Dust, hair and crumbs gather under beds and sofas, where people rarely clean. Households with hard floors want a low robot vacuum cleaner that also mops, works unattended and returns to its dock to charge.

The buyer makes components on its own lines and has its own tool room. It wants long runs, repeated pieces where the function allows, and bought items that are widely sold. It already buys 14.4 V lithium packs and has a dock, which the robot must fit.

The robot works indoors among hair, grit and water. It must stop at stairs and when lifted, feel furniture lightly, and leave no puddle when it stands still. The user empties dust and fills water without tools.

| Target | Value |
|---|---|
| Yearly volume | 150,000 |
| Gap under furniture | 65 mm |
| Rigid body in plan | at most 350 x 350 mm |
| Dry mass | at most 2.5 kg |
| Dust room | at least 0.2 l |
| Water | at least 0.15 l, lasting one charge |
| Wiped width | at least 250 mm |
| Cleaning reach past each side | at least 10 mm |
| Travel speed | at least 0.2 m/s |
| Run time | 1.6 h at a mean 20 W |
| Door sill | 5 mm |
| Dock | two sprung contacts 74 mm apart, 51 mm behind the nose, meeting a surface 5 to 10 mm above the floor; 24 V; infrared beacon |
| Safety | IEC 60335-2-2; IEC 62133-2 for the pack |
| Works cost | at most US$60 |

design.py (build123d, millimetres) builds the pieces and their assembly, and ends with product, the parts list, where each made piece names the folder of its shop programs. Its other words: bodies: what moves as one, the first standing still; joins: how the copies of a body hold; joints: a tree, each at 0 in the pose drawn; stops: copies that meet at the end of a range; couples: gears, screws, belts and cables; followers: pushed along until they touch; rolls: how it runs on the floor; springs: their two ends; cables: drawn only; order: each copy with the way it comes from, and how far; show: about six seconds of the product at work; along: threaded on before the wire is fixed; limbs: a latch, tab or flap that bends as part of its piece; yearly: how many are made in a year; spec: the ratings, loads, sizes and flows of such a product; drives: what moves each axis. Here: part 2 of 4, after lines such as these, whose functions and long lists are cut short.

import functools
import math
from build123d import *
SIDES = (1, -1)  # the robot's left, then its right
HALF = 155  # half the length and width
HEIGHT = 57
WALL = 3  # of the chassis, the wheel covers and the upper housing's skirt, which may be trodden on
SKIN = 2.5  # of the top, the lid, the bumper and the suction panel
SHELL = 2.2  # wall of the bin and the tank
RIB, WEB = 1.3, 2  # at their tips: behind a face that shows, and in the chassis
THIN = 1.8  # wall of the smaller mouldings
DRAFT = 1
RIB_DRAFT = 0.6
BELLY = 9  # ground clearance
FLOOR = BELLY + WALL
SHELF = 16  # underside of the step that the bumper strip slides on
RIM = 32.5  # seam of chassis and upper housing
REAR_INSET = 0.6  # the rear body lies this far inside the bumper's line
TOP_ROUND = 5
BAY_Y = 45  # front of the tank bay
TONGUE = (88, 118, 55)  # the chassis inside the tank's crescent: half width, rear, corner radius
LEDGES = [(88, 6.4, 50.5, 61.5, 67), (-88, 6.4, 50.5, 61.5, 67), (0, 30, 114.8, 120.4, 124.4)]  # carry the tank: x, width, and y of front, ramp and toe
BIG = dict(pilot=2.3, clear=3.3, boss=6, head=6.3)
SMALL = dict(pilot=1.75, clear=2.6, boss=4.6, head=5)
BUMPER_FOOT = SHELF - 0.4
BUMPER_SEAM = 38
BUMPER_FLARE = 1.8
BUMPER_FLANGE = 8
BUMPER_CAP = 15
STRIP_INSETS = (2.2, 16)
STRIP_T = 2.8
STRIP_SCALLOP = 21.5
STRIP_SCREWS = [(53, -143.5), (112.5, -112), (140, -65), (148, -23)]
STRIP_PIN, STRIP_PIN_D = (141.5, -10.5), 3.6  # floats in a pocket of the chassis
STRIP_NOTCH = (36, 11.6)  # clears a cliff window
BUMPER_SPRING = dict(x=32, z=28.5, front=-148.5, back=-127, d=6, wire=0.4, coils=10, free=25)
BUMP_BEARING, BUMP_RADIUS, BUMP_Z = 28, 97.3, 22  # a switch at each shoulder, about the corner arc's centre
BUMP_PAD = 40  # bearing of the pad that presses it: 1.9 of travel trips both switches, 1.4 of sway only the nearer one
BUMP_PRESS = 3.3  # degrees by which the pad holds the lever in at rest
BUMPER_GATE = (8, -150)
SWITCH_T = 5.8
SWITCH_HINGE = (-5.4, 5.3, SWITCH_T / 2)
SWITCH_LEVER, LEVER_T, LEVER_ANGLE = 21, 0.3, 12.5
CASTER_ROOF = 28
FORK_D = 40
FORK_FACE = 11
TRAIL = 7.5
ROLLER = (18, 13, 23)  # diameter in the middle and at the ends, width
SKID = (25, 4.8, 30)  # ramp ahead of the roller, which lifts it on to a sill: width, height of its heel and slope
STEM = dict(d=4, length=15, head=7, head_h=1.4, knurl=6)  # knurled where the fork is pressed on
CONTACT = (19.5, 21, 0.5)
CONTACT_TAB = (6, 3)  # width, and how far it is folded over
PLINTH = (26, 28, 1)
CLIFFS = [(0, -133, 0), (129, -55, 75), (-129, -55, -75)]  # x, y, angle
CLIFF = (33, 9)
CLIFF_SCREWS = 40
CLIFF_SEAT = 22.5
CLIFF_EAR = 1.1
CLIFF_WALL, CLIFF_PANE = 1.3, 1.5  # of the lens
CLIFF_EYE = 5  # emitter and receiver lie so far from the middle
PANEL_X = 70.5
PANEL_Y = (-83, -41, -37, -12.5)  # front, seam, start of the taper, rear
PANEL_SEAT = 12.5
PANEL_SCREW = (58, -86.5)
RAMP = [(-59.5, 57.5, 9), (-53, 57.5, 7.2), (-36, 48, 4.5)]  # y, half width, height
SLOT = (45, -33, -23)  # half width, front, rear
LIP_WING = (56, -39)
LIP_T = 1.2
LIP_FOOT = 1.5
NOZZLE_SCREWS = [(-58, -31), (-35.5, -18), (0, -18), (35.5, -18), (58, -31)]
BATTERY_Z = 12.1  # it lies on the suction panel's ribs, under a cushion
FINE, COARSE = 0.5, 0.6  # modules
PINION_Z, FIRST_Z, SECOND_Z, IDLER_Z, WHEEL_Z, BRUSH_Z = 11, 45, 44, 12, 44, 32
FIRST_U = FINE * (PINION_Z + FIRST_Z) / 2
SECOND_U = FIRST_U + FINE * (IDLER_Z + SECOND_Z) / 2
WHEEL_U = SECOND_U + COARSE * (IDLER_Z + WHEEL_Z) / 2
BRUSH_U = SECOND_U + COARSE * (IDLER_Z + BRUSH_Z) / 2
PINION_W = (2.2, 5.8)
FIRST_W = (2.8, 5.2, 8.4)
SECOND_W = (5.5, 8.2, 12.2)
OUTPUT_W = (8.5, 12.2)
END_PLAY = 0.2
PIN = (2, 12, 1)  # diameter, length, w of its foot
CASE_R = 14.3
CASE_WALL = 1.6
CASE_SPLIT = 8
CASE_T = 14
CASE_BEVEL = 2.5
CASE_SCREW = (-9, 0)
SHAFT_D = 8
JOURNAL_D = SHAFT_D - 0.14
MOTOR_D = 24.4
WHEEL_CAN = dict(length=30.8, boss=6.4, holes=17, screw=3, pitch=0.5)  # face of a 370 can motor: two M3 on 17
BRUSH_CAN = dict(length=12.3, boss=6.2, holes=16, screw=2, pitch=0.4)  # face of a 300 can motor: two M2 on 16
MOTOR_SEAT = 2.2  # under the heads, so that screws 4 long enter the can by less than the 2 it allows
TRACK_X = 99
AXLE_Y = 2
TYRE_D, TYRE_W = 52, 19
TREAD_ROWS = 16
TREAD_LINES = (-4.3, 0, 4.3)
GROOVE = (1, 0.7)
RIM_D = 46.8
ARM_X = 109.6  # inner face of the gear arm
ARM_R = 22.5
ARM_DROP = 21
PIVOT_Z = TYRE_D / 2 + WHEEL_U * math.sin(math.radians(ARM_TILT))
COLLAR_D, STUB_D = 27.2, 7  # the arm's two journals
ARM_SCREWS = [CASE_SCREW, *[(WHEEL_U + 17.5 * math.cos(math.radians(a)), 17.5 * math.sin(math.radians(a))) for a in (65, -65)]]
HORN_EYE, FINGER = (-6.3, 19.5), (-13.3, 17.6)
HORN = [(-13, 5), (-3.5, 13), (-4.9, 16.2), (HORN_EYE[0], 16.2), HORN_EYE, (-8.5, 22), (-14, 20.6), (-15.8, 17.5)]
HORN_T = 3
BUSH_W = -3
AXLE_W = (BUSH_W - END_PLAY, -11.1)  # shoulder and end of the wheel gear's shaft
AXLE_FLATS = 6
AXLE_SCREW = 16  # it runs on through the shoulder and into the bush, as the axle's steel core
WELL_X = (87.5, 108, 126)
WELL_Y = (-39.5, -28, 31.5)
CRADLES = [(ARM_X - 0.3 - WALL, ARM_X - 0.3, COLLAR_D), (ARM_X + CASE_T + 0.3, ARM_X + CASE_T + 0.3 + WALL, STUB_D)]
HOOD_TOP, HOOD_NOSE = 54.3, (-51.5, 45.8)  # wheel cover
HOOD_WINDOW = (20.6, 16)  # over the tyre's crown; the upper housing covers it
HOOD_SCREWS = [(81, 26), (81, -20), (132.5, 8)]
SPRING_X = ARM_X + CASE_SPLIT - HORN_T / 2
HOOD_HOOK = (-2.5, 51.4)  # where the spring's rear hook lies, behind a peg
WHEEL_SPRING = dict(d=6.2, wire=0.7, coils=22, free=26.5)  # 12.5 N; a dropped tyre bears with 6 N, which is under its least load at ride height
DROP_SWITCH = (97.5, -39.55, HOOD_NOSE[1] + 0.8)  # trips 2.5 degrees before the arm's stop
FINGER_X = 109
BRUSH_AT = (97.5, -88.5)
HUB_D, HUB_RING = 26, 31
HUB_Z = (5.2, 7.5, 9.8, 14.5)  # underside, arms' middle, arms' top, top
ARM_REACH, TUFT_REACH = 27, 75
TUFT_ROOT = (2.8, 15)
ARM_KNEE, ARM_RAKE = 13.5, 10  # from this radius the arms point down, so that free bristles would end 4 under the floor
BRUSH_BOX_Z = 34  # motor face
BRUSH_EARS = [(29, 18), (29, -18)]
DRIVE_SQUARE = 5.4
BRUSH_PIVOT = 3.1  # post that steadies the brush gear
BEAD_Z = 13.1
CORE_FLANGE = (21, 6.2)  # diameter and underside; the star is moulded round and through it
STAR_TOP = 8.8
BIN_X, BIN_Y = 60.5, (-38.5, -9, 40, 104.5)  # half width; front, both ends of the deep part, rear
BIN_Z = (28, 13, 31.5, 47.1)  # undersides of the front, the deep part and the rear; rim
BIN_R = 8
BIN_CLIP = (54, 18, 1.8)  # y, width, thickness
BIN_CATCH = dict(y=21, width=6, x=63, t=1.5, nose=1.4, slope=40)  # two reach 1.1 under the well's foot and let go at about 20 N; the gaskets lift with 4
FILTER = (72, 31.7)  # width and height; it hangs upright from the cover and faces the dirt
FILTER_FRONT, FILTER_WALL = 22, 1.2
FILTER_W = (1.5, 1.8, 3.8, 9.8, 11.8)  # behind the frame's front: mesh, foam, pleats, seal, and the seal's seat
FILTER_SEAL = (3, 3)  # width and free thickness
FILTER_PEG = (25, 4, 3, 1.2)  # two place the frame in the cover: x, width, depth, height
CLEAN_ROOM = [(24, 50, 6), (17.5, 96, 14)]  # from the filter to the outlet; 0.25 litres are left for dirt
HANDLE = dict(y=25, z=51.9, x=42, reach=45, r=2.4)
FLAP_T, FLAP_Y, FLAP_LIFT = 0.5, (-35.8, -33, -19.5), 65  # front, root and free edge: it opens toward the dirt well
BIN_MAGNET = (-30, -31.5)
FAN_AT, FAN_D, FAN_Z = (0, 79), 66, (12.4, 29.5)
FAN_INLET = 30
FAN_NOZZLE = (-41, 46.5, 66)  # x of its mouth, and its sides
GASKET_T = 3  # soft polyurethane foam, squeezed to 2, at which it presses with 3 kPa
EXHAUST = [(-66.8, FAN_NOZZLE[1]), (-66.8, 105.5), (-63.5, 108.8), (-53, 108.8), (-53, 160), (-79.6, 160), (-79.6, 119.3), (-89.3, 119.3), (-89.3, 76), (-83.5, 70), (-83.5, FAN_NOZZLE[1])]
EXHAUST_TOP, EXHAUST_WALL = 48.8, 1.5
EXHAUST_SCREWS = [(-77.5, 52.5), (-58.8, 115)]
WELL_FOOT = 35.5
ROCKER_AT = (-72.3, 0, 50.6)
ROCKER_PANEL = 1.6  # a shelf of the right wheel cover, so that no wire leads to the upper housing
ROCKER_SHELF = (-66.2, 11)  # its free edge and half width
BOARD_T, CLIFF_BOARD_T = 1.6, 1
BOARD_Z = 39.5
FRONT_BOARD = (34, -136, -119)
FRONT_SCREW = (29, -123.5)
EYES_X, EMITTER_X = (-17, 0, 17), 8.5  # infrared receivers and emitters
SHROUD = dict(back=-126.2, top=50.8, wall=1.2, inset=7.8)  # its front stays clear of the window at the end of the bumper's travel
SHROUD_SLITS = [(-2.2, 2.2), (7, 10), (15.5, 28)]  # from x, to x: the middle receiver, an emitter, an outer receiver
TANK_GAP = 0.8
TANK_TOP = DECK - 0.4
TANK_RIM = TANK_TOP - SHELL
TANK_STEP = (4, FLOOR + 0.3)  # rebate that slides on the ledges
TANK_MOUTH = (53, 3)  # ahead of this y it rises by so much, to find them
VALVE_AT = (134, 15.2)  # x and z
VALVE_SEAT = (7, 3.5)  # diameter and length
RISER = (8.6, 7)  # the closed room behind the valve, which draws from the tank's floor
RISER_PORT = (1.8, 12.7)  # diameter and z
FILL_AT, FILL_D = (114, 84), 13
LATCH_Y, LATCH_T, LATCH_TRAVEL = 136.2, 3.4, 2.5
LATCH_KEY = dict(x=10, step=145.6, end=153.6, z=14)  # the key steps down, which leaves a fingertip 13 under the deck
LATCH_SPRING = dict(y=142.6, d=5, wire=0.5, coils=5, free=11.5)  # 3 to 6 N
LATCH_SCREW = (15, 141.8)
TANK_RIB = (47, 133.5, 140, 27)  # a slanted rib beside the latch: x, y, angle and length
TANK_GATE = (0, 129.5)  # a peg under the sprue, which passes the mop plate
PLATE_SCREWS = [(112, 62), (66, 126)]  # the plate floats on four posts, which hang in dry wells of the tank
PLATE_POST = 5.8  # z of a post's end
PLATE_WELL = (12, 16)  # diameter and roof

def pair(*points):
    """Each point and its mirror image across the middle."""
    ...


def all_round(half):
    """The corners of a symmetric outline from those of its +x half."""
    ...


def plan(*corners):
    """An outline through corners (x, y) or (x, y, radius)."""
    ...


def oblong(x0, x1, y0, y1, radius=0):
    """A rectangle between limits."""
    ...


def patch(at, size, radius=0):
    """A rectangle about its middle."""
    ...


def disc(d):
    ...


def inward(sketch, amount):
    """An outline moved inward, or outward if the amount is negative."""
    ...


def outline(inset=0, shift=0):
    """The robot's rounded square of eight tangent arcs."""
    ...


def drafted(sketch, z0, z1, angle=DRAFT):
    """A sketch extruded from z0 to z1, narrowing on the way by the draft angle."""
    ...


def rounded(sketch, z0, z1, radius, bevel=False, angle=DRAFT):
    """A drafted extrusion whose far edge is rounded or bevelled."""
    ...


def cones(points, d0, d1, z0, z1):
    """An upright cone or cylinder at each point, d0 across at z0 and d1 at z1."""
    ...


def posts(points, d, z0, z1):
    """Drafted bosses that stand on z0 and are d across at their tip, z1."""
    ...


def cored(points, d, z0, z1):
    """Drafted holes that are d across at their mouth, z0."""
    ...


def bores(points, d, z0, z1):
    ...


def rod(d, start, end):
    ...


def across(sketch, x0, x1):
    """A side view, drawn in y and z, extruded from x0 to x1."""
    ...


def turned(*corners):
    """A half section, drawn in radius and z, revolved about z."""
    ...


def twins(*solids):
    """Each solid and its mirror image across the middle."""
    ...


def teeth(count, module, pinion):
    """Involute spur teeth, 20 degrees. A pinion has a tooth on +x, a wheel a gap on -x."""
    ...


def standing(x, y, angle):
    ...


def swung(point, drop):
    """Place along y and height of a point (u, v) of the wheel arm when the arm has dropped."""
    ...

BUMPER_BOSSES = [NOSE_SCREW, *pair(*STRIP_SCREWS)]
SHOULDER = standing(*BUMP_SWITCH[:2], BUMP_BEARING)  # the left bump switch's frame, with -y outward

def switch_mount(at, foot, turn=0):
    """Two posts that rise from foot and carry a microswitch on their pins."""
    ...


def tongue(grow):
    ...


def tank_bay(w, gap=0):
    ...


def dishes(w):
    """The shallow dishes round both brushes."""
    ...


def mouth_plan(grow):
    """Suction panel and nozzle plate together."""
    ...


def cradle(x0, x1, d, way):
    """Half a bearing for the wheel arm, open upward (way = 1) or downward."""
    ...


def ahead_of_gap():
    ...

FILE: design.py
FLARE = math.degrees(math.atan2(BUMPER_FLARE, BUMPER_SEAM - BUMPER_FOOT))


def flange_opening():
    """Inside the flange, which stops short of the chassis's two pockets."""
    return drafted(outline(BUMPER_FLANGE) + (outline(SKIN + 2.1) & oblong(-HALF, HALF, STRIP_SCREWS[-1][1] + 4, HALF / 3)), 0, BUMPER_FOOT + SKIN, 0)


def switch_pad():
    """The pad, on its rib, on which the tip of the left switch's lever slides."""
    tip = SHOULDER * Pos(SWITCH_HINGE[0], -SWITCH_HINGE[1]) * Rot(0, 0, BUMP_PRESS - LEVER_ANGLE) * Pos(SWITCH_LEVER, -LEVER_T / 2)
    tee = plan((-4.5, 0), (2.5, 0), (2.5, -RIB), (0, -RIB), (0, -5.5), (-RIB, -5.5), (-RIB, -RIB), (-4.5, -RIB))
    return drafted(standing(tip.position.X, tip.position.Y, BUMP_PAD) * Pos(0, -0.05) * tee, BUMP_Z + SWITCH_T, BUMPER_FOOT, -0.5)


def bumper_skin():
    return drafted(outline(), BUMPER_SEAM, BUMPER_FOOT, FLARE)


@functools.cache
def make_bumper():
    x, z, seat, r = BUMPER_SPRING["x"], BUMPER_SPRING["z"], BUMPER_SPRING["front"], BUMPER_SPRING["d"] / 2 + 0.2
    cheeks = plan((x - r - 1.4, -151.5), (x + r + 1.4, -150.5), (x + r + 1.4, seat + 4), (x + r, seat + 4), (x + r, seat), (x - r, seat), (x - r, seat + 3.4), (x - r - 1.4, seat + 3.4))
    with BuildPart() as room:
        add(drafted(outline(SKIN), BUMPER_SEAM, BUMPER_FOOT + SKIN, FLARE))
        add(drafted(outline(SKIN), BUMPER_SEAM, HEIGHT, 0))
        add([*posts(BUMPER_BOSSES, SMALL["boss"], BUMPER_FOOT, BUMPER_FOOT + 6),
             *twins(drafted(cheeks, RIM, BUMPER_FOOT, -0.5), drafted(oblong(x - 0.8, x + 0.8, -151, seat + 3.4), z - r, BUMPER_FOOT, -0.5), switch_pad())], mode=Mode.SUBTRACT)
    with BuildPart() as bumper:
        add(bumper_skin())
        add(drafted(outline(1.3), BUMPER_SEAM, BUMPER_SEAM + 1.2, 0))  # tongue of the weld
        add([room.part, flange_opening(), *cored(BUMPER_BOSSES, SMALL["pilot"], BUMPER_FOOT, BUMPER_FOOT + 7)], mode=Mode.SUBTRACT)
        add(drafted(ahead_of_gap(), BUMPER_FOOT - 1, HEIGHT), mode=Mode.INTERSECT)
    return bumper.part


def window_room():
    return rounded(outline(SKIN), BUMPER_SEAM - 1, HEIGHT - SKIN, TOP_ROUND - SKIN, angle=3) + drafted(outline(1.2), BUMPER_SEAM - 1, BUMPER_SEAM + 1.3, 0)


@functools.cache
def make_bumper_window():
    """The bumper's upper band, which passes infrared."""
    with BuildPart() as window:
        add(rounded(outline(), BUMPER_SEAM, HEIGHT, TOP_ROUND, angle=3))
        add([window_room(), drafted(outline(BUMPER_CAP), BUMPER_SEAM, HEIGHT + 1, 0)], mode=Mode.SUBTRACT)
        add(drafted(ahead_of_gap(), BUMPER_FOOT - 1, HEIGHT + 1), mode=Mode.INTERSECT)
    return window.part


@functools.cache
def make_bumper_strip():
    foot = BUMPER_FOOT - STRIP_T
    with BuildPart() as strip:
        add(rounded(outline(STRIP_INSETS[0]), BUMPER_FOOT, foot, 1))
        add([drafted(outline(STRIP_INSETS[1]), 0, RIM, 0), *bores(pair(BRUSH_AT), 2 * STRIP_SCALLOP, 0, RIM),
             *[drafted(standing(*c) * patch((0, 0), STRIP_NOTCH, 3), 0, RIM, 0) for c in CLIFFS[1:]]], mode=Mode.SUBTRACT)
        add(drafted(ahead_of_gap(), 0, RIM, 0), mode=Mode.INTERSECT)
        add(bores(pair(STRIP_PIN), STRIP_PIN_D, BUMPER_FOOT, BUMPER_FOOT + 2.7))
        add([*bores(BUMPER_BOSSES, SMALL["head"], 0, BUMPER_FOOT - 1.3), *bores(BUMPER_BOSSES, SMALL["clear"], 0, RIM), *bores([BUMPER_GATE], 4, BUMPER_FOOT - 0.8, RIM)], mode=Mode.SUBTRACT)
    return strip.part


def coil(spring, length):
    with BuildPart() as tube:
        with BuildSketch():
            Circle(spring["d"] / 2)
            Circle(spring["d"] / 2 - spring["wire"], mode=Mode.SUBTRACT)
        extrude(amount=length)
    return tube.part


BUMPER_SPRING_L = BUMPER_SPRING["back"] - BUMPER_SPRING["front"]


def make_bumper_spring():
    return coil(BUMPER_SPRING, BUMPER_SPRING_L)


# Suction mouth


def lip_plan(grow, front):
    """The funnel that the lip's blade encloses."""
    half, _, rear = SLOT
    slope = (LIP_WING[0] - half) / (rear - LIP_WING[1])
    reach = lambda y: half + slope * (rear - y) + 1.2 * grow
    return plan(*all_round([(reach(front), front), (reach(rear + grow), rear + grow)]))


def ramp(w):
    """The bulge ahead of the slot (w = 0), or the hollow behind it."""
    (y0, x0, z0), (y1, x1, z1), (y2, x2, z2) = RAMP
    rear = SLOT[1] - 0.2 - w
    with BuildPart() as solid:
        add(across(plan((y0 + w / 4, PANEL_SEAT), (y0 + w / 4, z0 + w), (y1, z1 + w), (y2, z2 + w), (rear, z2 + w), (rear, PANEL_SEAT)), -70, 70))
        add(drafted(plan(*all_round([(x0 - w, y0 - 1), (x1 - w, y1), (x2 - 1.7 - w, rear - 0.01)])), PANEL_SEAT, 0, 2), mode=Mode.INTERSECT)
    return solid.part


@functools.cache
def make_suction_panel():
    seam = PANEL_Y[1]
    shape = mouth_plan(0) & oblong(-80, 80, -99, seam - 0.15)
    with BuildPart() as panel:
        add(drafted(shape, PANEL_SEAT, BELLY))
        add(ramp(0))
        add([drafted(oblong(1.6 - PANEL_X, PANEL_X - 1.6, PANEL_Y[0] + 1.6, seam - 1.8, 1), BELLY + SKIN, RIM, 0), ramp(SKIN)], mode=Mode.SUBTRACT)
        add([drafted(oblong(x - 0.7, x + 0.7, PANEL_Y[0] + 1, RAMP[0][0] - 1), BELLY + 1, BATTERY_Z, 0) for x in (-45, -15, 15, 45)])
        add(twins(drafted(oblong(60.5, 67.5, seam - 1, seam + 3), BELLY + THIN + 0.1, PANEL_SEAT, 0)))  # tabs above the nozzle plate
        add([*bores(pair(PANEL_SCREW), BIG["head"] - 0.3, 0, BELLY + 2), *bores(pair(PANEL_SCREW), BIG["clear"], 0, RIM), *dishes(0)], mode=Mode.SUBTRACT)
    return panel.part


@functools.cache
def make_nozzle_plate():
    seam = PANEL_Y[1]
    shape = mouth_plan(0) & oblong(-80, 80, seam + 0.15, 0)
    with BuildPart() as plate:
        add([drafted(shape, BELLY + THIN, BELLY), drafted(shape, BELLY + THIN, PANEL_SEAT, 0)])
        add(drafted(inward(shape, 1.4) + oblong(-69, 69, seam - 1, seam + 2), BELLY + THIN, RIM, 0), mode=Mode.SUBTRACT)
        add(bores(NOZZLE_SCREWS, 6.6, BELLY + 1, PANEL_SEAT))
        add([drafted(lip_plan(LIP_T + 0.1, seam - 1), 0, RIM, 0), *bores(NOZZLE_SCREWS, SMALL["head"] - 0.4, 0, BELLY + THIN), *bores(NOZZLE_SCREWS, SMALL["clear"], 0, RIM)], mode=Mode.SUBTRACT)
    return plate.part


@functools.cache
def make_lip():
    rear, tip = SLOT[2], LIP_WING[1]
    with BuildPart() as lip:
        add(drafted(lip_plan(LIP_T, tip), PANEL_SEAT, LIP_FOOT, 0.5))
        add(drafted(lip_plan(7.5, tip + 2), PANEL_SEAT, BELLY + THIN - 0.2, 0))  # flange that the nozzle plate clamps
        add([drafted(lip_plan(0, tip - 2), PANEL_SEAT + 1, 0, -0.5), *bores(NOZZLE_SCREWS, 6.8, 0, RIM),
             across(plan((rear - 2, 0), (rear - 2, LIP_FOOT), (tip - 1, 6.5), (tip - 1, 0)), -70, 70)], mode=Mode.SUBTRACT)
    return lip.part


# Caster


@functools.cache
def make_caster_fork():
    d, _, width = ROLLER
    pocket = lambda w: patch((0, TRAIL + 3), (width + 1.2 + 2 * w, d + 7.4 + 2 * w), 4 + w)
    roof, (skid, heel, slope) = d + 1.2, SKID
    edge = TRAIL - d / 2 - 0.9  # front of the roller's pocket
    toe = edge - 1 - (FORK_FACE + 0.5 - heel) / math.tan(math.radians(slope))
    with BuildPart() as runner:
        add(across(plan((edge + 1, heel), (edge - 1, heel), (toe, FORK_FACE + 0.5), (edge + 1, FORK_FACE + 0.5)), -skid, skid))
        add(drafted(patch((0, 0), (skid, FORK_D)), FORK_FACE + 0.5, 0, 3), mode=Mode.INTERSECT)
    with BuildPart() as fork:
        add(rounded(disc(FORK_D), roof + THIN, FORK_FACE, 1.5))
        add(drafted(disc(FORK_D - 2 * THIN - 0.4) - pocket(THIN), FORK_FACE + THIN, RIM, -DRAFT), mode=Mode.SUBTRACT)
        add(drafted(pocket(3) & disc(FORK_D - 0.6), FORK_FACE + 1.6, d / 2 - 2.6))  # rim that carries the axle
        add([runner.part, *posts([(0, 0)], 8.4, FORK_FACE + 1, CASTER_ROOF)])
        add(twins(across(plan((edge - 2.9, heel + 3.3), (toe + 2.2, FORK_FACE + THIN + 0.1), (edge - 2.8, FORK_FACE + THIN + 0.1)), RIB / 2, skid / 2 - THIN),  # cores out the skid
                  drafted(oblong(4.8, width / 2 - 0.5, TRAIL - 6.5, TRAIL + 6.5, 1), roof - 1, RIM, 0)), mode=Mode.SUBTRACT)  # shows the roller to its sensor
        add([drafted(pocket(0.2), 0, roof, RIB_DRAFT), *bores([(0, 0)], STEM["d"] - 0.06, roof + 1.4, RIM),
             rod(1.96, (-FORK_D, TRAIL, d / 2), (FORK_D, TRAIL, d / 2))], mode=Mode.SUBTRACT)
    return fork.part


@functools.cache
def make_caster_roller():
    big, small, half = ROLLER[0] / 2, ROLLER[1] / 2, ROLLER[2] / 2
    with BuildPart() as roller:
        with BuildSketch(Plane.XZ):
            with BuildLine():
                ThreePointArc((small, -half), (big, 0), (small, half))
                Polyline((small, half), (1.19, half), (1.06, 0), (1.19, -half), (small, -half))
            make_face()
            for s in SIDES:
                Polygon((2.7, s * half), (small - 1.3, s * half), (small - 1.5, s), (2.9, s), align=None, mode=Mode.SUBTRACT)
        revolve(axis=Axis.Z)
    return roller.part


@functools.cache
def make_caster_stem():
    """Headed pin."""
    r, head, top = STEM["d"] / 2, STEM["head"] / 2, STEM["head_h"]
    with BuildPart() as stem:
        with BuildSketch(Plane.XZ):
            add(plan((0, -STEM["length"]), (r - 0.4, -STEM["length"]), (r, 0.7 - STEM["length"]), (r, 0), (head, 0, 0.2), (head, top, 0.5), (0, top)))
        revolve(axis=Axis.Z)
    return stem.part


# Charging pads and the optics of the infrared sensors

CONTACT_BEND = 0.5
CONTACT_RISE = PLINTH[2] + WALL


@functools.cache
def make_charging_pad(folded=True):
    """Its face lies below z = 0; both tabs rise through the floor and are folded inward over it."""
    width, length, t = CONTACT
    tab, fold = CONTACT_TAB
    r, leg = CONTACT_BEND, width / 2 + 1
    tail = [(leg - t, CONTACT_RISE, r), (leg - t - fold, CONTACT_RISE), (leg - t - fold, CONTACT_RISE + t), (leg, CONTACT_RISE + t, r + t)]
    if not folded:
        top = CONTACT_RISE - r + math.pi / 2 * (r + t / 2) + fold - r
        tail = [(leg - t, top), (leg, top)]
    section = plan(*all_round([(leg - t, 0, r), *tail, (leg, -t, r + t)]))
    with BuildPart() as pad:
        extrude(patch((0, 0), (width - 0.2, length), 1), -t)
        extrude(Plane.XZ * section, tab / 2, both=True)
    return pad.part


def cliff_plate(radius):
    with BuildSketch() as sketch:
        RectangleRounded(CLIFF_SCREWS + 6, CLIFF[1], radius)
        with GridLocations(CLIFF_SCREWS, 0, 2, 1):
            Circle(1.2, mode=Mode.SUBTRACT)
    return sketch.sketch


def cliff_room(play):
    return patch((0, 0), [size - 2 * (CLIFF_WALL + play) for size in CLIFF], 1)


@functools.cache
def make_cliff_lens():
    top = CLIFF_SEAT + CLIFF_EAR
    with BuildPart() as lens:
        add(drafted(patch((0, 0), CLIFF, 2), top, SHELF))
        add(drafted(cliff_plate(4), CLIFF_SEAT, top, 0))
        add([drafted(cliff_room(0), top, SHELF + CLIFF_PANE), *twins(drafted(patch((5.5, 0), (7, 3.6), 0.5), SHELF - 1, SHELF + 0.3, 0))], mode=Mode.SUBTRACT)
    return lens.part


@functools.cache
def make_cliff_baffle():
    """Black, between board and pane. Its two funnels lean together, so that beam and view cross at the floor and nowhere else."""
    top, foot, half = CLIFF_SEAT + CLIFF_EAR, SHELF + CLIFF_PANE, CLIFF[1] / 2 - CLIFF_WALL - 1.2
    near, far = CLIFF_EYE - 2.6, CLIFF_EYE + 2.6
    with BuildPart() as funnel:
        for z, x0, x1, y in ((top, near, far, half), (top - 2.4, near + 0.05, far - 0.05, half - 0.05), (foot, near + 0.1, CLIFF_EYE + 0.6, half - 0.4)):
            with BuildSketch(Plane.XY.offset(z)):
                add(oblong(x0, x1, -y, y))
        loft(ruled=True)
    with BuildPart() as baffle:
        add(drafted(cliff_room(0.08), top, foot))
        add([*twins(funnel.part, drafted(oblong(far + 1.2, CLIFF[0] / 2 - CLIFF_WALL - 1.3, -half, half), top, foot + 1.2)),  # room for the resistors
             drafted(oblong(1.2 - near, near - 1.2, -half, half), top, foot + 1.2)], mode=Mode.SUBTRACT)
    return baffle.part


SHROUD_FOOT = BOARD_Z + BOARD_T


def shroud_plan(w):
    flank = EYES_X[-1] + 4.9 - w
    return plan(*all_round([(flank, SHROUD["back"] - w), (flank, FRONT_BOARD[1] + 3), (flank + 15, FRONT_BOARD[1] - 21)])) & outline(SHROUD["inset"] + w)


def shroud_slits():
    roof = SHROUD["top"] - SHROUD["wall"]
    middle, *others = [drafted(oblong(x0, x1, -170, -142.5), SHROUD_FOOT - 1, roof, 2) for x0, x1 in SHROUD_SLITS]
    return [middle, *twins(*others)]


@functools.cache
def make_sensor_shroud():
    """Black. Each emitter and receiver has a room and a slit of its own, which keep the window's glare out;
    the middle receiver looks ahead and each outer one to its own side, which gives the dock's bearing.."""
    wall, back, (x, y) = SHROUD["wall"], SHROUD["back"], FRONT_SCREW
    ear = plan((x - 8, back), (x - 8, back - 5), (x + 3, back - 5, 2), (x + 3, y + 3, 2.5), (x - 4, y + 3, 2), (x - 4, back))
    with BuildPart() as rooms:
        add(drafted(shroud_plan(wall), SHROUD_FOOT, SHROUD["top"] - wall))
        add(twins(*[drafted(patch((k * EMITTER_X / 2, -140), (wall, 40)), SHROUD_FOOT, SHROUD["top"], -0.5) for k in (1, 3)]), mode=Mode.SUBTRACT)
    with BuildPart() as shroud:
        add([drafted(shroud_plan(0), SHROUD_FOOT, SHROUD["top"]), *twins(drafted(ear, SHROUD_FOOT, SHROUD_FOOT + wall, 0))])
        add([*rooms.solids(), *shroud_slits(), *bores(pair(FRONT_SCREW), SMALL["clear"], RIM, HEIGHT)], mode=Mode.SUBTRACT)
    return shroud.part


# Gears and gear cases


@functools.cache
def make_pinion():
    with BuildPart() as pinion:
        add(drafted(teeth(PINION_Z, FINE, True), *PINION_W, 0))
        add(bores([(0, 0)], 1.94, 0, CASE_T), mode=Mode.SUBTRACT)  # pressed on the motor's knurled 2 mm shaft
    return pinion.part


def compound_gear(count, module, levels):
    with BuildPart() as gear:
        extrude(Pos(0, 0, levels[0]) * teeth(count, FINE, False), levels[1] - levels[0], dir=(0, 0, 1))
        extrude(Pos(0, 0, levels[1]) * teeth(IDLER_Z, module, True), levels[2] - levels[1], dir=(0, 0, 1))
        Hole(PIN[0] / 2 + 0.06)
    return gear.part


@functools.cache
def make_first_gear():
    return compound_gear(FIRST_Z, FINE, FIRST_W)


@functools.cache
def make_second_gear():
    return compound_gear(SECOND_Z, COARSE, SECOND_W)


WHEEL_GEAR_TOP = OUTPUT_W[1] - 0.4


def axle_section(grow):
    return disc(SHAFT_D - 0.6 + 2 * grow) & patch((0, 0), (AXLE_FLATS + 2 * grow, 12))


@functools.cache
def make_wheel_gear():
    (shoulder, end), thrust = AXLE_W, BUSH_W + 8 + END_PLAY
    with BuildPart() as gear:
        add(drafted(teeth(WHEEL_Z, COARSE, False), OUTPUT_W[0], WHEEL_GEAR_TOP, 0))
        add([*cones([(0, 0)], SHAFT_D + 1.8, SHAFT_D + 1.4, OUTPUT_W[0], thrust), *bores([(0, 0)], JOURNAL_D, thrust, thrust - 7), *cones([(0, 0)], JOURNAL_D, SHAFT_D - 0.4, thrust - 7, shoulder),
             drafted(axle_section(0), shoulder, end, 0.8)])
        add([*cored([(0, 0)], 4.2, WHEEL_GEAR_TOP, end + AXLE_SCREW - 2), *cored([(0, 0)], BIG["pilot"], end, end + AXLE_SCREW - 1)], mode=Mode.SUBTRACT)
    return gear.part


BEAD_W = BRUSH_BOX_Z - BEAD_Z


def click_grooves():
    """A groove in each face of the brush shaft, so that the brush's beads click in whichever way it goes on."""
    x = DRIVE_SQUARE / 2
    groove = plan((x - 0.55, BEAD_W - 0.4), (x + 0.1, BEAD_W - 1), (x + 1, BEAD_W - 1), (x + 1, BEAD_W + 1), (x + 0.1, BEAD_W + 1), (x - 0.55, BEAD_W + 0.4))
    with BuildPart() as solid:
        extrude(Plane.XZ * groove, 4, both=True)
    return [Rot(0, 0, turn) * solid.part for turn in range(0, 360, 90)]


@functools.cache
def make_brush_gear():
    shoulder, end = BRUSH_BOX_Z - HUB_Z[3], BRUSH_BOX_Z - HUB_Z[0] - 0.4
    with BuildPart() as gear:
        add(drafted(teeth(BRUSH_Z, COARSE, False), *OUTPUT_W, 0))
        add([*bores([(0, 0)], JOURNAL_D, OUTPUT_W[1], shoulder), drafted(patch((0, 0), (DRIVE_SQUARE, DRIVE_SQUARE), 0.6), shoulder, end, 0.5)])
        add([*cored([(0, 0)], BRUSH_PIVOT + 0.3, OUTPUT_W[0], shoulder - 1.6), *cored([(0, 0)], 2, shoulder - 2, end - 1.4), *click_grooves()], mode=Mode.SUBTRACT)
    return gear.part


def case_plan(length, end_r, w):
    with BuildSketch() as sketch:
        with Locations((length / 2, 0)):
            SlotCenterToCenter(length, 2 * (CASE_R - w))
        if end_r > CASE_R:
            with Locations((length, 0)):
                Circle(end_r - w)
    return sketch.sketch


def motor_holes(can):
    return [(0, s * can["holes"] / 2) for s in SIDES]


def gear_case(length, end_r, screws, can):
    """The half that carries the motor and both gear pins."""
    pins, motor = [(FIRST_U, 0), (SECOND_U, 0)], motor_holes(can)
    with BuildPart() as case:
        add(drafted(case_plan(length, end_r, 0), CASE_SPLIT, 0))
        add(drafted(case_plan(length, end_r, CASE_WALL), CASE_SPLIT, CASE_WALL), mode=Mode.SUBTRACT)
        add([*posts(pins[:1], 5, 1, FIRST_W[0] - END_PLAY), *posts(pins[1:], 4.1, 1, SECOND_W[0] - END_PLAY), *posts(screws, SMALL["boss"], 1, CASE_SPLIT), *posts(motor, 2 * can["screw"] + 0.2, 1, MOTOR_SEAT)])
        add([*bores(pins[:1], PIN[0] + 0.06, PIN[2], CASE_T), *bores(pins[1:], PIN[0] - 0.015, PIN[2], CASE_T),
             *bores([(0, 0)], can["boss"] + 0.15, -1, 3), *bores(motor, can["screw"] + 0.4, -1, 3), *cored(screws, SMALL["pilot"], CASE_SPLIT, CASE_WALL)], mode=Mode.SUBTRACT)
    return case.part


CASE_SCREW_SEAT = CASE_SPLIT + CASE_WALL


def gear_cover(length, end_r, screws):
    """The half that closes the case and steadies the pins."""
    pins = [(FIRST_U, 0), (SECOND_U, 0)]
    with BuildPart() as room:
        add(rounded(case_plan(length, end_r, CASE_WALL), CASE_SPLIT, CASE_T - CASE_WALL, CASE_BEVEL - 0.9, bevel=True))
        add([*cones(pins[:1], 5.2, 5, CASE_T, FIRST_W[2] + END_PLAY), *cones(screws, 7.2, 7, CASE_T, CASE_SPLIT),
             drafted(oblong(-CASE_R, CASE_SCREW[0], -3.3, 3.3), CASE_SPLIT, CASE_T, -DRAFT)], mode=Mode.SUBTRACT)
    with BuildPart() as cover:
        add(rounded(case_plan(length, end_r, 0), CASE_SPLIT, CASE_T, CASE_BEVEL, bevel=True))
        add(room.part, mode=Mode.SUBTRACT)
        add([*bores(pins, PIN[0] + 0.06, 0, PIN[1] + PIN[2] + 0.3), *cored(screws, 4.7, CASE_T + 1, CASE_SCREW_SEAT), *bores(screws, SMALL["clear"], 0, CASE_T)], mode=Mode.SUBTRACT)
    return cover.part


# Drive wheels


@functools.cache
def make_left_arm_case():
    with BuildPart() as case:
        add(gear_case(WHEEL_U, ARM_R, ARM_SCREWS, WHEEL_CAN))
        add([turned((MOTOR_D / 2 + 0.1, 0.5), (COLLAR_D / 2, 0.5), (COLLAR_D / 2 - 0.06, -5), (MOTOR_D / 2 + 0.16, -5)),
             *posts([(WHEEL_U, 0)], 15, 0.5, BUSH_W), *posts([(WHEEL_U, 0)], 15, 1, BUSH_W + 8),
             drafted(plan(*HORN) + Pos(*HORN_EYE) * disc(3.7) - disc(2 * CASE_R - 2), CASE_SPLIT, CASE_SPLIT - HORN_T, 0), *posts([FINGER], 3, CASE_SPLIT - 1, FINGER_X - ARM_X)])
        add([*bores([(WHEEL_U, 0)], 11.9, -9, 9), *bores([HORN_EYE], 1.8, 0, 9)], mode=Mode.SUBTRACT)  # seat of an 8 x 12 x 8 bush; the spring's eye
    return case.part


@functools.cache
def make_right_arm_case():
    with BuildPart() as case:
        add(make_left_arm_case())
        mirror(about=Plane.XZ, mode=Mode.REPLACE)
    return case.part


@functools.cache
def make_arm_cover():
    with BuildPart() as cover:
        add(gear_cover(WHEEL_U, ARM_R, ARM_SCREWS))
        add([*posts([(0, 0)], STUB_D, CASE_T - 0.5, CASE_T + 3), *posts([(WHEEL_U, 0)], 3.9, CASE_T - 1, OUTPUT_W[0])])
        add(cored([(0, 0)], STUB_D - 3.2, CASE_T - CASE_WALL - 1, CASE_T + 1.4), mode=Mode.SUBTRACT)
    return cover.part


HUB_FACE = ARM_X - TRACK_X  # from the wheel's middle to the arm
HUB_SEAT = HUB_FACE + AXLE_W[1] - 2.2


@functools.cache
def make_wheel_hub():
    r, side, shoulder = RIM_D / 2, TYRE_W / 2 - 1, HUB_FACE + AXLE_W[0]
    with BuildPart() as hub:
        with BuildSketch(Plane.XZ):
            add(plan((BIG["clear"] / 2, HUB_SEAT), (3.3, HUB_SEAT), (3.4, -side), (r - 0.2, -side), (r, side), (r - THIN, side), (r - THIN - 0.2, 2 - side, 0.8),
                     (5.9, 2 - side, 0.8), (5.7, shoulder), (BIG["clear"] / 2, shoulder)))
        revolve(axis=Axis.Z)
        with PolarLocations(0, 6):
            add(drafted(oblong(5.4, r - 1, -0.65, 0.65), 1 - side, 0, RIB_DRAFT))
        add(drafted(axle_section(0.08), shoulder, HUB_FACE + AXLE_W[1], 0.8), mode=Mode.SUBTRACT)
    return hub.part


def cross_groove(way):
    """One cross groove of the tread: straight on the shoulders, a chevron between them."""
    half, line, peak = GROOVE[0] / 2, TREAD_LINES[2], 1.7 * way
    path = [(0, -TYRE_W), (0, -line), (peak, 0), (0, line), (0, TYRE_W)]
    return across(plan(*[(y - half, z) for y, z in path], *[(y + half, z) for y, z in path[::-1]]), TYRE_D / 2 - GROOVE[1], TYRE_D)


@functools.cache
def make_tyre():
    r, seat, half = TYRE_D / 2, RIM_D / 2, TYRE_W / 2
    with BuildPart() as tyre:
        with BuildSketch(Plane.XZ):
            add(plan((seat - 1.6, -half), (r, -half, 2.2), (r, half, 2.2), (seat - 1.6, half), (seat - 1.6, half - 1), (seat, half - 1), (seat - 0.2, 1 - half), (seat - 1.6, 1 - half)))
            with Locations(*[(r, z) for z in TREAD_LINES]):
                Rectangle(2 * GROOVE[1], GROOVE[0], mode=Mode.SUBTRACT)
        revolve(axis=Axis.Z)
        add([Rot(0, 0, 360 * (k + 0.5) / TREAD_ROWS) * cross_groove((-1) ** k) for k in range(TREAD_ROWS)], mode=Mode.SUBTRACT)
    return tyre.part


def hood(w):
    """The wheel cover's outside (w = 0), or the room in it."""
    (inner, _, outer), (_, front, rear) = WELL_X, WELL_Y
    (a0, _, _), (_, b1, _) = CRADLES
    foot, side, roof = PIVOT_Z - (w > 0), WALL if w else 0, CASE_WALL if w else 0
    arch = plan((front - 9, foot), (rear + 9, foot), (rear + WALL - side, foot + 9), (rear + WALL - side, HOOD_TOP - roof, 15 - roof), (front - WALL + side, HOOD_TOP - roof, 15 - roof), (front - WALL + side, foot + 9))
    with BuildPart() as solid:
        add(drafted(oblong(inner - WALL + side, outer + WALL - side, front - 2.2 + side, rear + 2.2 - side), foot, HOOD_TOP))
        add(across(arch, 0, HALF), mode=Mode.INTERSECT)
        add(drafted(oblong(a0 + side, b1 - side, HOOD_NOSE[0] - 2 * side, front + 6), foot, HOOD_NOSE[1] - roof, RIB_DRAFT))
    return solid.part


def spring_slot():
    return drafted(oblong(SPRING_X - 3.7, SPRING_X + 3.7, WELL_Y[1] - 4, HOOD_HOOK[0]), HOOD_NOSE[1], HEIGHT, -3)


def hook_room():
    return drafted(oblong(SPRING_X - 2.4, SPRING_X + 2.4, HOOD_HOOK[0] - 4.2, HOOD_HOOK[0] + 0.5), HOOD_HOOK[1] - 0.5, HEIGHT, -3)


def switch_shelf(root):
    return oblong(DROP_SWITCH[0] - 7.5, CRADLES[0][0] + root, DROP_SWITCH[1] - 6, DROP_SWITCH[1] + 4)


def hood_rooms():
    """The room in the wheel cover, the upper halves of the arm's bearings, and the room under the switch."""
    (a0, a1, _), (b0, b1, _) = CRADLES
    return [hood(WALL), cradle(a0 - 6, a1 + 0.5, COLLAR_D, -1), cradle(b0 - 1, b1 + 1, STUB_D, -1), drafted(switch_shelf(0.25), HOOD_NOSE[1] - THIN, PIVOT_Z, -3)]


@functools.cache
def make_left_wheel_cover():
    stop = max(swung(p, ARM_DROP)[0] for p in HORN[1:3])
    hook_y, hook_z = HOOD_HOOK
    ears = [drafted(patch((x + (1.5 if x < TRACK_X else -1.5), y), (10, 7.4), 2.4), PIVOT_Z, PIVOT_Z + 2.2, 0) for x, y in HOOD_SCREWS]
    with BuildPart() as cover:
        add([hood(0), *ears, drafted(switch_shelf(1), HOOD_NOSE[1], HOOD_NOSE[1] - THIN, 0)])
        add([*hood_rooms(), spring_slot(), drafted(patch((TRACK_X, AXLE_Y), HOOD_WINDOW, 2), HOOD_TOP - 3, HEIGHT, 0), drafted(patch((SPRING_X, stop - 10), (HORN_T + 1.2, 20)), PIVOT_Z, HEIGHT, 0), *bores(HOOD_SCREWS, BIG["clear"], 0, HEIGHT)], mode=Mode.SUBTRACT)
        add([drafted(patch((ARM_X + 1.6, AXLE_Y), (1.8, 8)), HOOD_TOP - 1, TYRE_D / 2 + ARM_R - 0.08, 0.5),  # the arm's upper stop
             drafted(patch((SPRING_X, hook_y + 2.9), (6.4, 6)), HOOD_TOP - 1, hook_z - 2, 3),
             drafted(patch((SPRING_X, hook_y - 0.9), (4.2, 6)), hook_z - 0.5, hook_z - 2, 28),
             *switch_mount(DROP_SWITCH, HOOD_NOSE[1] - 1)])
        add(hook_room(), mode=Mode.SUBTRACT)
        add(posts([(SPRING_X, hook_y - 1.85)], 2.9, hook_z - 1, hook_z + 1.6))
    return cover.part


def rocker_shelf(root, rim=0):
    return oblong(WALL - WELL_X[0] - root, ROCKER_SHELF[0] - rim, rim - ROCKER_SHELF[1], ROCKER_SHELF[1] - rim)

def rocker_room():
    return drafted(rocker_shelf(0.4), ROCKER_AT[2] - ROCKER_PANEL, PIVOT_Z, -2)


@functools.cache
def make_right_wheel_cover():
    """It also carries the main switch."""
    under = ROCKER_AT[2] - ROCKER_PANEL
    with BuildPart() as cover:
        add(make_left_wheel_cover())
        mirror(about=Plane.YZ, mode=Mode.REPLACE)
        add(rocker_room(), mode=Mode.SUBTRACT)
        add([drafted(rocker_shelf(1.2), ROCKER_AT[2], under, 0),
             *[drafted(rocker_shelf(1.2, 0.2) & patch((ROCKER_AT[0], s * ROCKER_SHELF[1]), (40, 2 * THIN)), under, under - 3, 0) for s in SIDES]])
        add(drafted(patch(ROCKER_AT, (8.5, 13.7)), RIM, HEIGHT, 0), mode=Mode.SUBTRACT)  # cut-out of a 15 x 10.5 rocker switch
    return cover.part


SPRING_ENDS = swung(HORN_EYE, 0), HOOD_HOOK
WHEEL_SPRING_L = math.dist(*SPRING_ENDS)


def make_wheel_spring():
    return coil(WHEEL_SPRING, WHEEL_SPRING_L)


# Side brushes


def brush_ears(w0, w1):
    with BuildSketch() as sketch:
        for u, v in BRUSH_EARS:
            with Locations((u, v - math.copysign(0.8, v))):
                RectangleRounded(7, 8.2, 2.5)
            with Locations((u, v)):
                Circle(BIG["clear"] / 2, mode=Mode.SUBTRACT)
    return drafted(sketch.sketch, w0, w1, 0)


@functools.cache
def make_brush_case():
    with BuildPart() as case:
        add([gear_case(BRUSH_U, CASE_R, [CASE_SCREW], BRUSH_CAN), brush_ears(CASE_SPLIT, CASE_SPLIT - THIN), *posts([(BRUSH_U, 0)], BRUSH_PIVOT, 1, OUTPUT_W[1]),
             drafted(patch((BRUSH_U + 4.5, 0), (7, 1.4)), 1, OUTPUT_W[0] - END_PLAY, RIB_DRAFT)])
    return case.part


@functools.cache
def make_brush_cover():
    with BuildPart() as cover:
        add([gear_cover(BRUSH_U, CASE_R, [CASE_SCREW]), brush_ears(CASE_SPLIT, CASE_SPLIT + THIN), *posts([(BRUSH_U, 0)], 11.9, CASE_T - 1, BRUSH_BOX_Z - HUB_Z[3] - 0.4)])
        add(cones([(BRUSH_U, 0)], SHAFT_D + 0.2, SHAFT_D + 0.02, CASE_T - CASE_WALL - 1, BRUSH_BOX_Z - HUB_Z[3]), mode=Mode.SUBTRACT)
    return cover.part


def lobes():
    with BuildSketch() as sketch:
        Circle(7.2)
        with PolarLocations(6, 3, 60):
            Circle(3.2)
    return sketch.sketch


def core_flange():
    d, z = CORE_FLANGE
    with BuildPart() as flange:
        with BuildSketch(Plane.XY.offset(z)):
            Circle(d / 2)
            with PolarLocations(8.4, 3):
                Circle(1.1, mode=Mode.SUBTRACT)
        extrude(amount=HUB_Z[1] - z)
    return flange.part


@functools.cache
def make_brush_core():
    foot, middle, _, top = HUB_Z
    gap = DRIVE_SQUARE / 2 + 0.06
    finger = [(gap, foot + 1), (gap, BEAD_Z - 0.7), (gap - 0.4, BEAD_Z - 0.3), (gap - 0.4, BEAD_Z + 0.3), (gap, BEAD_Z + 0.7), (gap + 0.8, BEAD_Z + 0.7), (gap + 1.15, foot + 1)]
    with BuildPart() as core:
        add([drafted(lobes(), foot, middle, 0), core_flange()])
        for s in SIDES:
            add(drafted(oblong(-4.4, 4.4, s * gap, s * (gap + 2)), foot + 1, top, 0.5))  # jaws that take the torque
            extrude(Plane.XZ * plan(*[(s * x, z) for x, z in finger]), 1.6, both=True)  # fingers that click on, and pull off with about 8 N
        add(drafted(patch((0, 0), (2 * gap, 2 * gap)), 0, middle, 0), mode=Mode.SUBTRACT)
    return core.part


def raked(radius):
    """Height of an arm's middle."""
    return HUB_Z[1] - max(radius - ARM_KNEE, 0) * math.tan(math.radians(ARM_RAKE))


def tuft_root():
    return rod(TUFT_ROOT[0], *[(x, 0, raked(x)) for x in (TUFT_ROOT[1], ARM_REACH + 2)])


@functools.cache
def make_brush_star():
    foot, middle, top, crown = HUB_Z
    r = HUB_D / 2
    with BuildPart() as arm:
        for x, half in ((r - 3, 3.6), (ARM_KNEE, 3.4), (ARM_REACH, 2.7)):
            with BuildSketch(Plane.YZ.offset(x)):
                add(Pos(0, raked(x) - middle) * plan(*all_round([(half - 0.6, foot), (half, middle), (half - 0.6, top)])))
        loft(ruled=True)
    with BuildPart() as star:
        with BuildSketch(Plane.XZ):
            add(plan((5, foot), (r - 0.05, foot, 2), (r, middle), (r - 0.1, crown - 0.8), (r - 1.5, crown - 0.8), (r - 1.7, STAR_TOP), (5, STAR_TOP)))
        revolve(axis=Axis.Z)
        with PolarLocations(0, 3):
            add(arm.part)
            add(tuft_root(), mode=Mode.SUBTRACT)
        add([drafted(lobes(), 0, crown, 0), core_flange()], mode=Mode.SUBTRACT)
    return star.part


@functools.cache
def make_tuft():
    d, free = TUFT_ROOT[0], ARM_REACH + 1.5
    with BuildPart() as tuft:
        for x, z, wide, high in ((free, raked(free), d + 0.3, d + 0.2), (free + 3.5, raked(free + 3.5), 4, d), (TUFT_REACH - 27, 1.8, 4.9, 2.4), (TUFT_REACH - 17, 1, 5.5, 2), (TUFT_REACH, 0.8, 7.6, 1.6)):
            with BuildSketch(Plane.YZ.offset(x)):
                with Locations((0, z)):
                    Ellipse(wide / 2, high / 2)
        loft(ruled=True)
        add(tuft_root())
        for s in SIDES:
            extrude(Pos(0, 0, -1) * plan((TUFT_REACH - 20, s * 0.8), (TUFT_REACH + 1, s * 1), (TUFT_REACH + 1, s * 1.7)), HUB_Z[1], dir=(0, 0, 1), mode=Mode.SUBTRACT)
    return tuft.part


FELT = (20, 12.2)


@functools.cache
def make_felt_washer():
    with BuildPart() as washer:
        with BuildSketch():
            Circle(FELT[0] / 2)
            Circle(FELT[1] / 2, mode=Mode.SUBTRACT)
        extrude(amount=SHELF - HUB_Z[3])
    return washer.part


# Dust bin


def bin_plan(w):
    return oblong(w - BIN_X, BIN_X - w, BIN_Y[0] + w, BIN_Y[3] - w, BIN_R - w)


def bin_body(w):
    """The bin's outside (w = 0), or the room in it."""
    (front, start, end, rear), (front_z, deep_z, rear_z, rim) = BIN_Y, BIN_Z
    side = plan((front - 1, rim), (front - 1, front_z + w), (start + w, front_z + w, 1 + w), (start + w + 0.4, deep_z + w, 4 - w), (end - w - 0.4, deep_z + w, 4 - w),
                (end - w, rear_z + w, 1 + w), (rear + 1, rear_z + w), (rear + 1, rim))
    with BuildPart() as solid:
        add(drafted(bin_plan(w), rim, deep_z - 1))
        add(across(side, -HALF, HALF), mode=Mode.INTERSECT)
    return solid.part


def inlet_plan(grow):
    return oblong(-SLOT[0] - grow, SLOT[0] + grow, SLOT[1] - grow, SLOT[2] + grow, 1.5 + grow)


def filter_plan(grow):
    return patch((0, 0), (FILTER[0] + 2 * grow, FILTER[1] + 2 * grow), max(2 + grow, 0.6))


FILTER_PLACE = Pos(0, FILTER_FRONT, BIN_Z[3] - FILTER[1] / 2) * Rot(-90, 0, 0)  # z points along the air's way, y down
FILTER_SEAT = FILTER_FRONT + FILTER_W[4]
POCKET_X = FILTER[0] / 2 + 0.25


def clean_plan(grow, front):
    """The room behind the filter."""
    (x1, y1, r1), (x2, y2, r2) = CLEAN_ROOM
    return plan(*all_round([(POCKET_X + grow, front), (POCKET_X + grow, BIN_Y[2] - 1 + 0.4 * grow), (x1 + grow, y1 + 0.4 * grow, r1 - grow), (x2 + grow, y2 + grow, r2 + grow)]))


@functools.cache
def make_dust_bin():
    floor, well, seat = BIN_Z[2] + SHELL, BIN_Z[1] + SHELL, POCKET_X - FILTER_SEAL[0]
    with BuildPart() as pocket:  # a channel for the filter, the seat of its seal, and the wall round the clean room
        add(drafted(clean_plan(2.1, FILTER_FRONT - 2.1), well - 1, BIN_Z[3], RIB_DRAFT))
        add([drafted(oblong(-POCKET_X, POCKET_X, FILTER_FRONT - 0.1, FILTER_SEAT), well - 1, HEIGHT, -0.5), drafted(oblong(2 - POCKET_X, POCKET_X - 2, 0, FILTER_FRONT + 1), well - 1, HEIGHT, -0.5),
             drafted(oblong(-seat, seat, FILTER_SEAT - 1, FILTER_SEAT + 3), well + FILTER_SEAL[0], HEIGHT, -0.5), drafted(clean_plan(0, FILTER_SEAT + 2), well - 1, HEIGHT, -0.5),
             across(plan((FILTER_SEAT, BIN_Z[3] - 4), (FILTER_SEAT + 1, BIN_Z[3] + 0.1), (FILTER_SEAT, BIN_Z[3] + 0.1)), -POCKET_X, POCKET_X)], mode=Mode.SUBTRACT)
    with BuildPart() as room:
        add(bin_body(SHELL))
        add(pocket.part, mode=Mode.SUBTRACT)
    with BuildPart() as tub:
        add(bin_body(0))
        add([*room.solids(), drafted(inlet_plan(-0.5), 0, BIN_Z[0] + SHELL + 1, 0)], mode=Mode.SUBTRACT)
        with BuildSketch(Plane.XY.offset(floor)):  # outlet, with a finger guard
            with Locations(FAN_AT):
                Circle(FAN_INLET / 2)
                Rectangle(FAN_INLET + 2, 1.6, mode=Mode.SUBTRACT)
                Rectangle(1.6, FAN_INLET + 2, mode=Mode.SUBTRACT)
        extrude(amount=-SHELL, mode=Mode.SUBTRACT)
    return tub.part


BIN_TOP = BIN_Z[3] + SHELL
CLIP_HOOK = BIN_X - 1


def clip_windows():
    """Openings over the cover's two barbs, through which the mould reaches them."""
    return twins(drafted(oblong(CLIP_HOOK - 0.1, BIN_X + 0.35, BIN_CLIP[0] - 4.2, BIN_CLIP[0] + 4.2), BIN_Z[2] - 0.05, HEIGHT, -0.5))


def bin_catch():
    """A springy arm on the cover's left edge; its nose lies under the foot of the bin well."""
    y, width, x, t, nose, slope = BIN_CATCH.values()
    fall = math.tan(math.radians(slope))
    root = WELL_FOOT + 0.3 * fall
    crest = root - nose * fall
    side = plan((x - t, BIN_TOP), (x, BIN_TOP), (x, root), (x + nose, crest), (x + nose, crest - 0.4), (x, crest - 2.9), (x - t + 0.3, crest - 2.9))
    with BuildPart() as arm:
        extrude(Plane.XZ.offset(-y) * side, width, both=True)
        add(drafted(patch((x, y), (10, width)), BIN_TOP, RIM, 0.5), mode=Mode.INTERSECT)
        add(drafted(patch((x - t - 0.3, y), (2, width - 0.1)), BIN_Z[3], BIN_TOP, 0))
    return arm.part


@functools.cache
def make_bin_cover():
    (y, width, t), (peg_x, peg_w, peg_l, peg_h) = BIN_CLIP, FILTER_PEG
    rim, x, hook = BIN_Z[3], BIN_X + 0.2, BIN_Z[2] - 0.05
    lug = plan((HANDLE["y"] - 3.2, BIN_TOP - 0.5), (HANDLE["y"] + 3.2, BIN_TOP - 0.5), (HANDLE["y"] + 2.4, HANDLE["z"] + 2.4, 2), (HANDLE["y"] - 2.4, HANDLE["z"] + 2.4, 2))
    with BuildPart() as barb:
        extrude(Plane.XZ.offset(-y) * plan((CLIP_HOOK, hook), (x + 1, hook), (x + 1, hook - 2.4), (x, hook - 2.4), (CLIP_HOOK, hook - 0.5)), 4, both=True)
    with BuildPart() as cover:
        add(drafted(bin_plan(0), rim, BIN_TOP, 0))
        add([drafted(bin_plan(SHELL + 0.15) - bin_plan(SHELL + 1.45), rim, rim - 2.5, 0), *posts([BIN_MAGNET], 9, rim, rim - 2.6),
             drafted(clean_plan(-0.05, FILTER_SEAT + 3) - clean_plan(-1.3, FILTER_SEAT + 2), rim, rim - 2, 0),
             *twins(drafted(patch((x + t / 2, y), (t + 0.1, width)), BIN_TOP, hook - 2.4, 0.5), drafted(patch((x, y), (2, width - 0.1)), rim, BIN_TOP, 0), barb.part, bin_catch(),
                    across(lug, HANDLE["x"] + 0.3, HANDLE["x"] + 3.3))])
        add([*[drafted(patch((s * peg_x, FILTER_FRONT + FILTER_W[3] - peg_l / 2), (peg_w + 0.2, peg_l + 0.2)), rim - 1, rim + peg_h + 0.1, 0) for s in SIDES],
             *clip_windows(), *bores([BIN_MAGNET], 6.1, BIN_TOP - 3, HEIGHT), rod(PIN[0] + 0.15, (-BIN_X, HANDLE["y"], HANDLE["z"]), (BIN_X, HANDLE["y"], HANDLE["z"]))], mode=Mode.SUBTRACT)
    return cover.part


@functools.cache
def make_bin_handle():
    x, reach, r = HANDLE["x"], HANDLE["reach"], HANDLE["r"]
    bail = plan(*all_round([(x - 4, -reach + 6, 8), (x - 4, 0), (x, 0), (x, -reach, 12)]))
    with BuildPart() as handle:
        extrude(bail, 1.5, both=True)
        add([*twins(rod(2 * r, (x - 4, 0, 0), (x, 0, 0))), *[c for s in SIDES for c in posts([(0, 3 - reach)], 3, 0, s * (HANDLE["z"] - BIN_TOP))]])
        add(rod(PIN[0] - 0.02, (-x - 1, 0, 0), (x + 1, 0, 0)), mode=Mode.SUBTRACT)
    return handle.part


@functools.cache
def make_filter_frame():
    """A tray with a grid for its floor. It is welded to the cover and comes out on it, which leaves nothing loose in the bin."""
    (width, high), depth, (x, peg_w, peg_l, peg_h) = FILTER, FILTER_W[3], FILTER_PEG
    pitch = ((width - 3.4) / 4, (high - 3.4) / 2)
    with BuildPart() as frame:
        add([drafted(filter_plan(0), depth, 0, 0.5), *[drafted(patch((s * x, -high / 2), (peg_w, 2 * peg_h)), depth, depth - peg_l, 0) for s in SIDES]])
        add(drafted(filter_plan(-FILTER_WALL), depth, FILTER_W[0], 0.5), mode=Mode.SUBTRACT)
        with BuildSketch():
            with GridLocations(*pitch, 4, 2):
                RectangleRounded(pitch[0] - 1.5, pitch[1] - 1.5, 1.5)
        extrude(amount=FILTER_W[0], mode=Mode.SUBTRACT)
    return frame.part


def sheet(sketch, thickness, z=0):
    with BuildPart() as cut:
        extrude(Pos(0, 0, z) * sketch, thickness, dir=(0, 0, 1))
    return cut.part


def make_foam_filter():
    return sheet(filter_plan(-FILTER_WALL - 0.1), FILTER_W[2] - FILTER_W[1])


def make_mesh_filter():
    return sheet(filter_plan(-FILTER_WALL - 0.2), FILTER_W[1] - FILTER_W[0])


def make_filter_seal():
    return sheet(filter_plan(0) - filter_plan(-FILTER_SEAL[0]), FILTER_SEAL[1])


def make_bin_flap():
    return sheet(oblong(-SLOT[0] - 2, SLOT[0] + 2, FLAP_Y[0], FLAP_Y[2], 1), FLAP_T, BIN_Z[0] + SHELL)


def make_duct_gasket():
    return sheet(inlet_plan(3.6) - inlet_plan(0.3), GASKET_T)


def make_fan_gasket():
    return sheet(Circle(FAN_INLET / 2 + 6) - Circle(FAN_INLET / 2 + 1), GASKET_T)


def exhaust_body(w):
    """The duct's outside (w = 0), or the room in it."""
    mouth, front, rear = FAN_NOZZLE
    with BuildPart() as solid:
        add(drafted(inward(plan(*EXHAUST), w), FLOOR, EXHAUST_TOP - w, 0.5))
        add(drafted(oblong(EXHAUST[0][0] - 5, mouth - 0.2 + 2 * w, front + w, rear + 0.3 - w), FLOOR, FAN_Z[1] - 0.8 - w, 0.5))
    return solid.part


def exhaust_bed():
    """The deck on which the duct's rear stands."""
    return tank_bay(WALL, 0.2)


@functools.cache
def make_exhaust_duct():
    """A hood, open below, that leads the blower's air up on to the deck and out at the vents."""
    with BuildPart() as duct:
        add(exhaust_body(0))
        add(drafted(outline(REAR_INSET + WALL + 0.35), RIM, HEIGHT) + drafted(outline(REAR_INSET), BELLY, RIM, 0), mode=Mode.INTERSECT)
        add([exhaust_body(EXHAUST_WALL), exhaust_bed(), *bores(EXHAUST_SCREWS, SMALL["clear"], RIM, HEIGHT)], mode=Mode.SUBTRACT)
    return duct.part


def make_battery_cushion():
    return sheet(patch((0, 0), (100, 24), 3), 2)


# Water tank and mop


def tank_plan(w):
    return (outline(REAR_INSET + w) & oblong(-HALF, HALF, BAY_Y + TANK_GAP + w, HALF)) - tongue(TANK_GAP + w)


def tank_body(w):
    """The tank's outside (w = 0), or the room in it."""
    (_, width, front, _, toe), rebate = LEDGES[-1], TONGUE[0] + TANK_STEP[0] + w
    with BuildPart() as solid:
        add(rounded(outline(REAR_INSET + w), TANK_RIM, BELLY + w, TOP_ROUND - w))
        add([drafted(oblong(-170, 170, -170, BAY_Y + TANK_GAP + w), TANK_RIM, 0, -DRAFT), drafted(tongue(TANK_GAP + w), TANK_RIM, 0, -DRAFT),
             drafted(tongue(TANK_STEP[0] + w), 0, TANK_STEP[1] + w, 0), drafted(oblong(-width / 2 - 1.5 - w, width / 2 + 1.5 + w, front, toe + 0.8 + w), 0, TANK_STEP[1] + w, 0),
             across(plan((BAY_Y, 0), (BAY_Y, TANK_STEP[1] + TANK_MOUTH[1] + w), (TANK_MOUTH[0] + w / 4, TANK_STEP[1] + w), (TANK_MOUTH[0] + w / 4, 0)), -rebate, rebate),
             drafted(plan(*all_round([(TONGUE[0] + 5.5 + 1.4 * w, BAY_Y), (TONGUE[0], BAY_Y + 5.5 + 1.4 * w)])), TANK_RIM, 0, -DRAFT)], mode=Mode.SUBTRACT)
    return solid.part


def finger_window(reach=HALF + 1):
    return drafted(oblong(-LATCH_KEY["x"] - 2, LATCH_KEY["x"] + 2, LATCH_KEY["step"] - 0.6, reach), BELLY + SHELL + 0.1, RIM, -3)


TANK_FACE = BAY_Y + TANK_GAP + 0.2  # its front wall, at the valve's height
RISER_AT = (VALVE_AT[0], TANK_FACE + VALVE_SEAT[1] + RISER[1] / 2)


def valve_holes(reach=1):
    """The valve's seat, and in line with its lowest part the port through the riser's rear wall."""
    (x, z), (d, low) = VALVE_AT, RISER_PORT
    return rod(VALVE_SEAT[0], (x, TANK_FACE - reach, z), (x, TANK_FACE + VALVE_SEAT[1] + 0.5, z)) + rod(d, (x, TANK_FACE, low), (x, RISER_AT[1] + RISER[1] / 2 + 2.6, low))


@functools.cache
def make_tank():
    floor, back = BELLY + SHELL, LATCH_Y + LATCH_T + 0.25
    with BuildPart() as water:
        add(tank_body(SHELL))
        add([drafted(oblong(-21, 21, LATCH_Y - 0.2 - SHELL, 160), TANK_RIM, BELLY, -0.5), *posts(pair(*PLATE_SCREWS), PLATE_WELL[0] + 2 * SHELL - 0.2, BELLY, PLATE_WELL[1] + SHELL),
             *twins(drafted(standing(*TANK_RIB[:3]) * oblong(0, TANK_RIB[3], -RIB / 2, RIB / 2), TANK_RIM - 2, BELLY, -0.5)),
             drafted(patch((RISER_AT[0], RISER_AT[1] - 1.5), (RISER[0] + 3.8, RISER[1] + 6.8), 1.5), TANK_RIM, BELLY, -0.5)], mode=Mode.SUBTRACT)
    with BuildPart() as chamber:  # dry room for the latch
        add(drafted(oblong(SHELL - 21, 21 - SHELL, LATCH_Y - 0.2, 160), floor, TANK_RIM, -0.5))
        add(tank_body(SHELL), mode=Mode.INTERSECT)
        add([*posts(pair(LATCH_SCREW), SMALL["boss"], BELLY, BELLY + 7),
             *twins(drafted(plan((7, back), (11.3, back), (11.3, LATCH_Y - 1), (13, LATCH_Y - 1), (13, back + 1.6), (7, back + 1.6)), 23, BELLY, -0.5))], mode=Mode.SUBTRACT)
    with BuildPart() as tank:
        add(tank_body(0))
        add(cored(pair(*PLATE_SCREWS), PLATE_WELL[0], BELLY, PLATE_WELL[1]), mode=Mode.SUBTRACT)
        add([*posts(pair(*PLATE_SCREWS), SMALL["boss"], PLATE_WELL[1], PLATE_POST), *posts([TANK_GATE], 3.6, BELLY + 1, PLATE_POST)])
        add([water.part, chamber.part, finger_window(), *bores([(0, LATCH_SPRING["y"])], LATCH_SPRING["d"] + 0.6, 0, floor + 1),
             *cored(pair(*PLATE_SCREWS), SMALL["pilot"], PLATE_POST, PLATE_WELL[1] - 1), *cored(pair(LATCH_SCREW), SMALL["pilot"], BELLY, BELLY + 5.6),
             drafted(patch(RISER_AT, RISER), floor, RIM, -0.5), valve_holes()], mode=Mode.SUBTRACT)
    return tank.part


def plug_plan(grow, nail=0):
    """The fill plug's flap; its recess is longer, to let a fingernail under it."""
    return patch((FILL_AT[0], FILL_AT[1] - 3 - nail / 2), (FILL_D + 7 + 2 * grow, FILL_D + 13 + 2 * grow + nail), 8 + grow)


PLUG_SEAT = TANK_TOP - 2
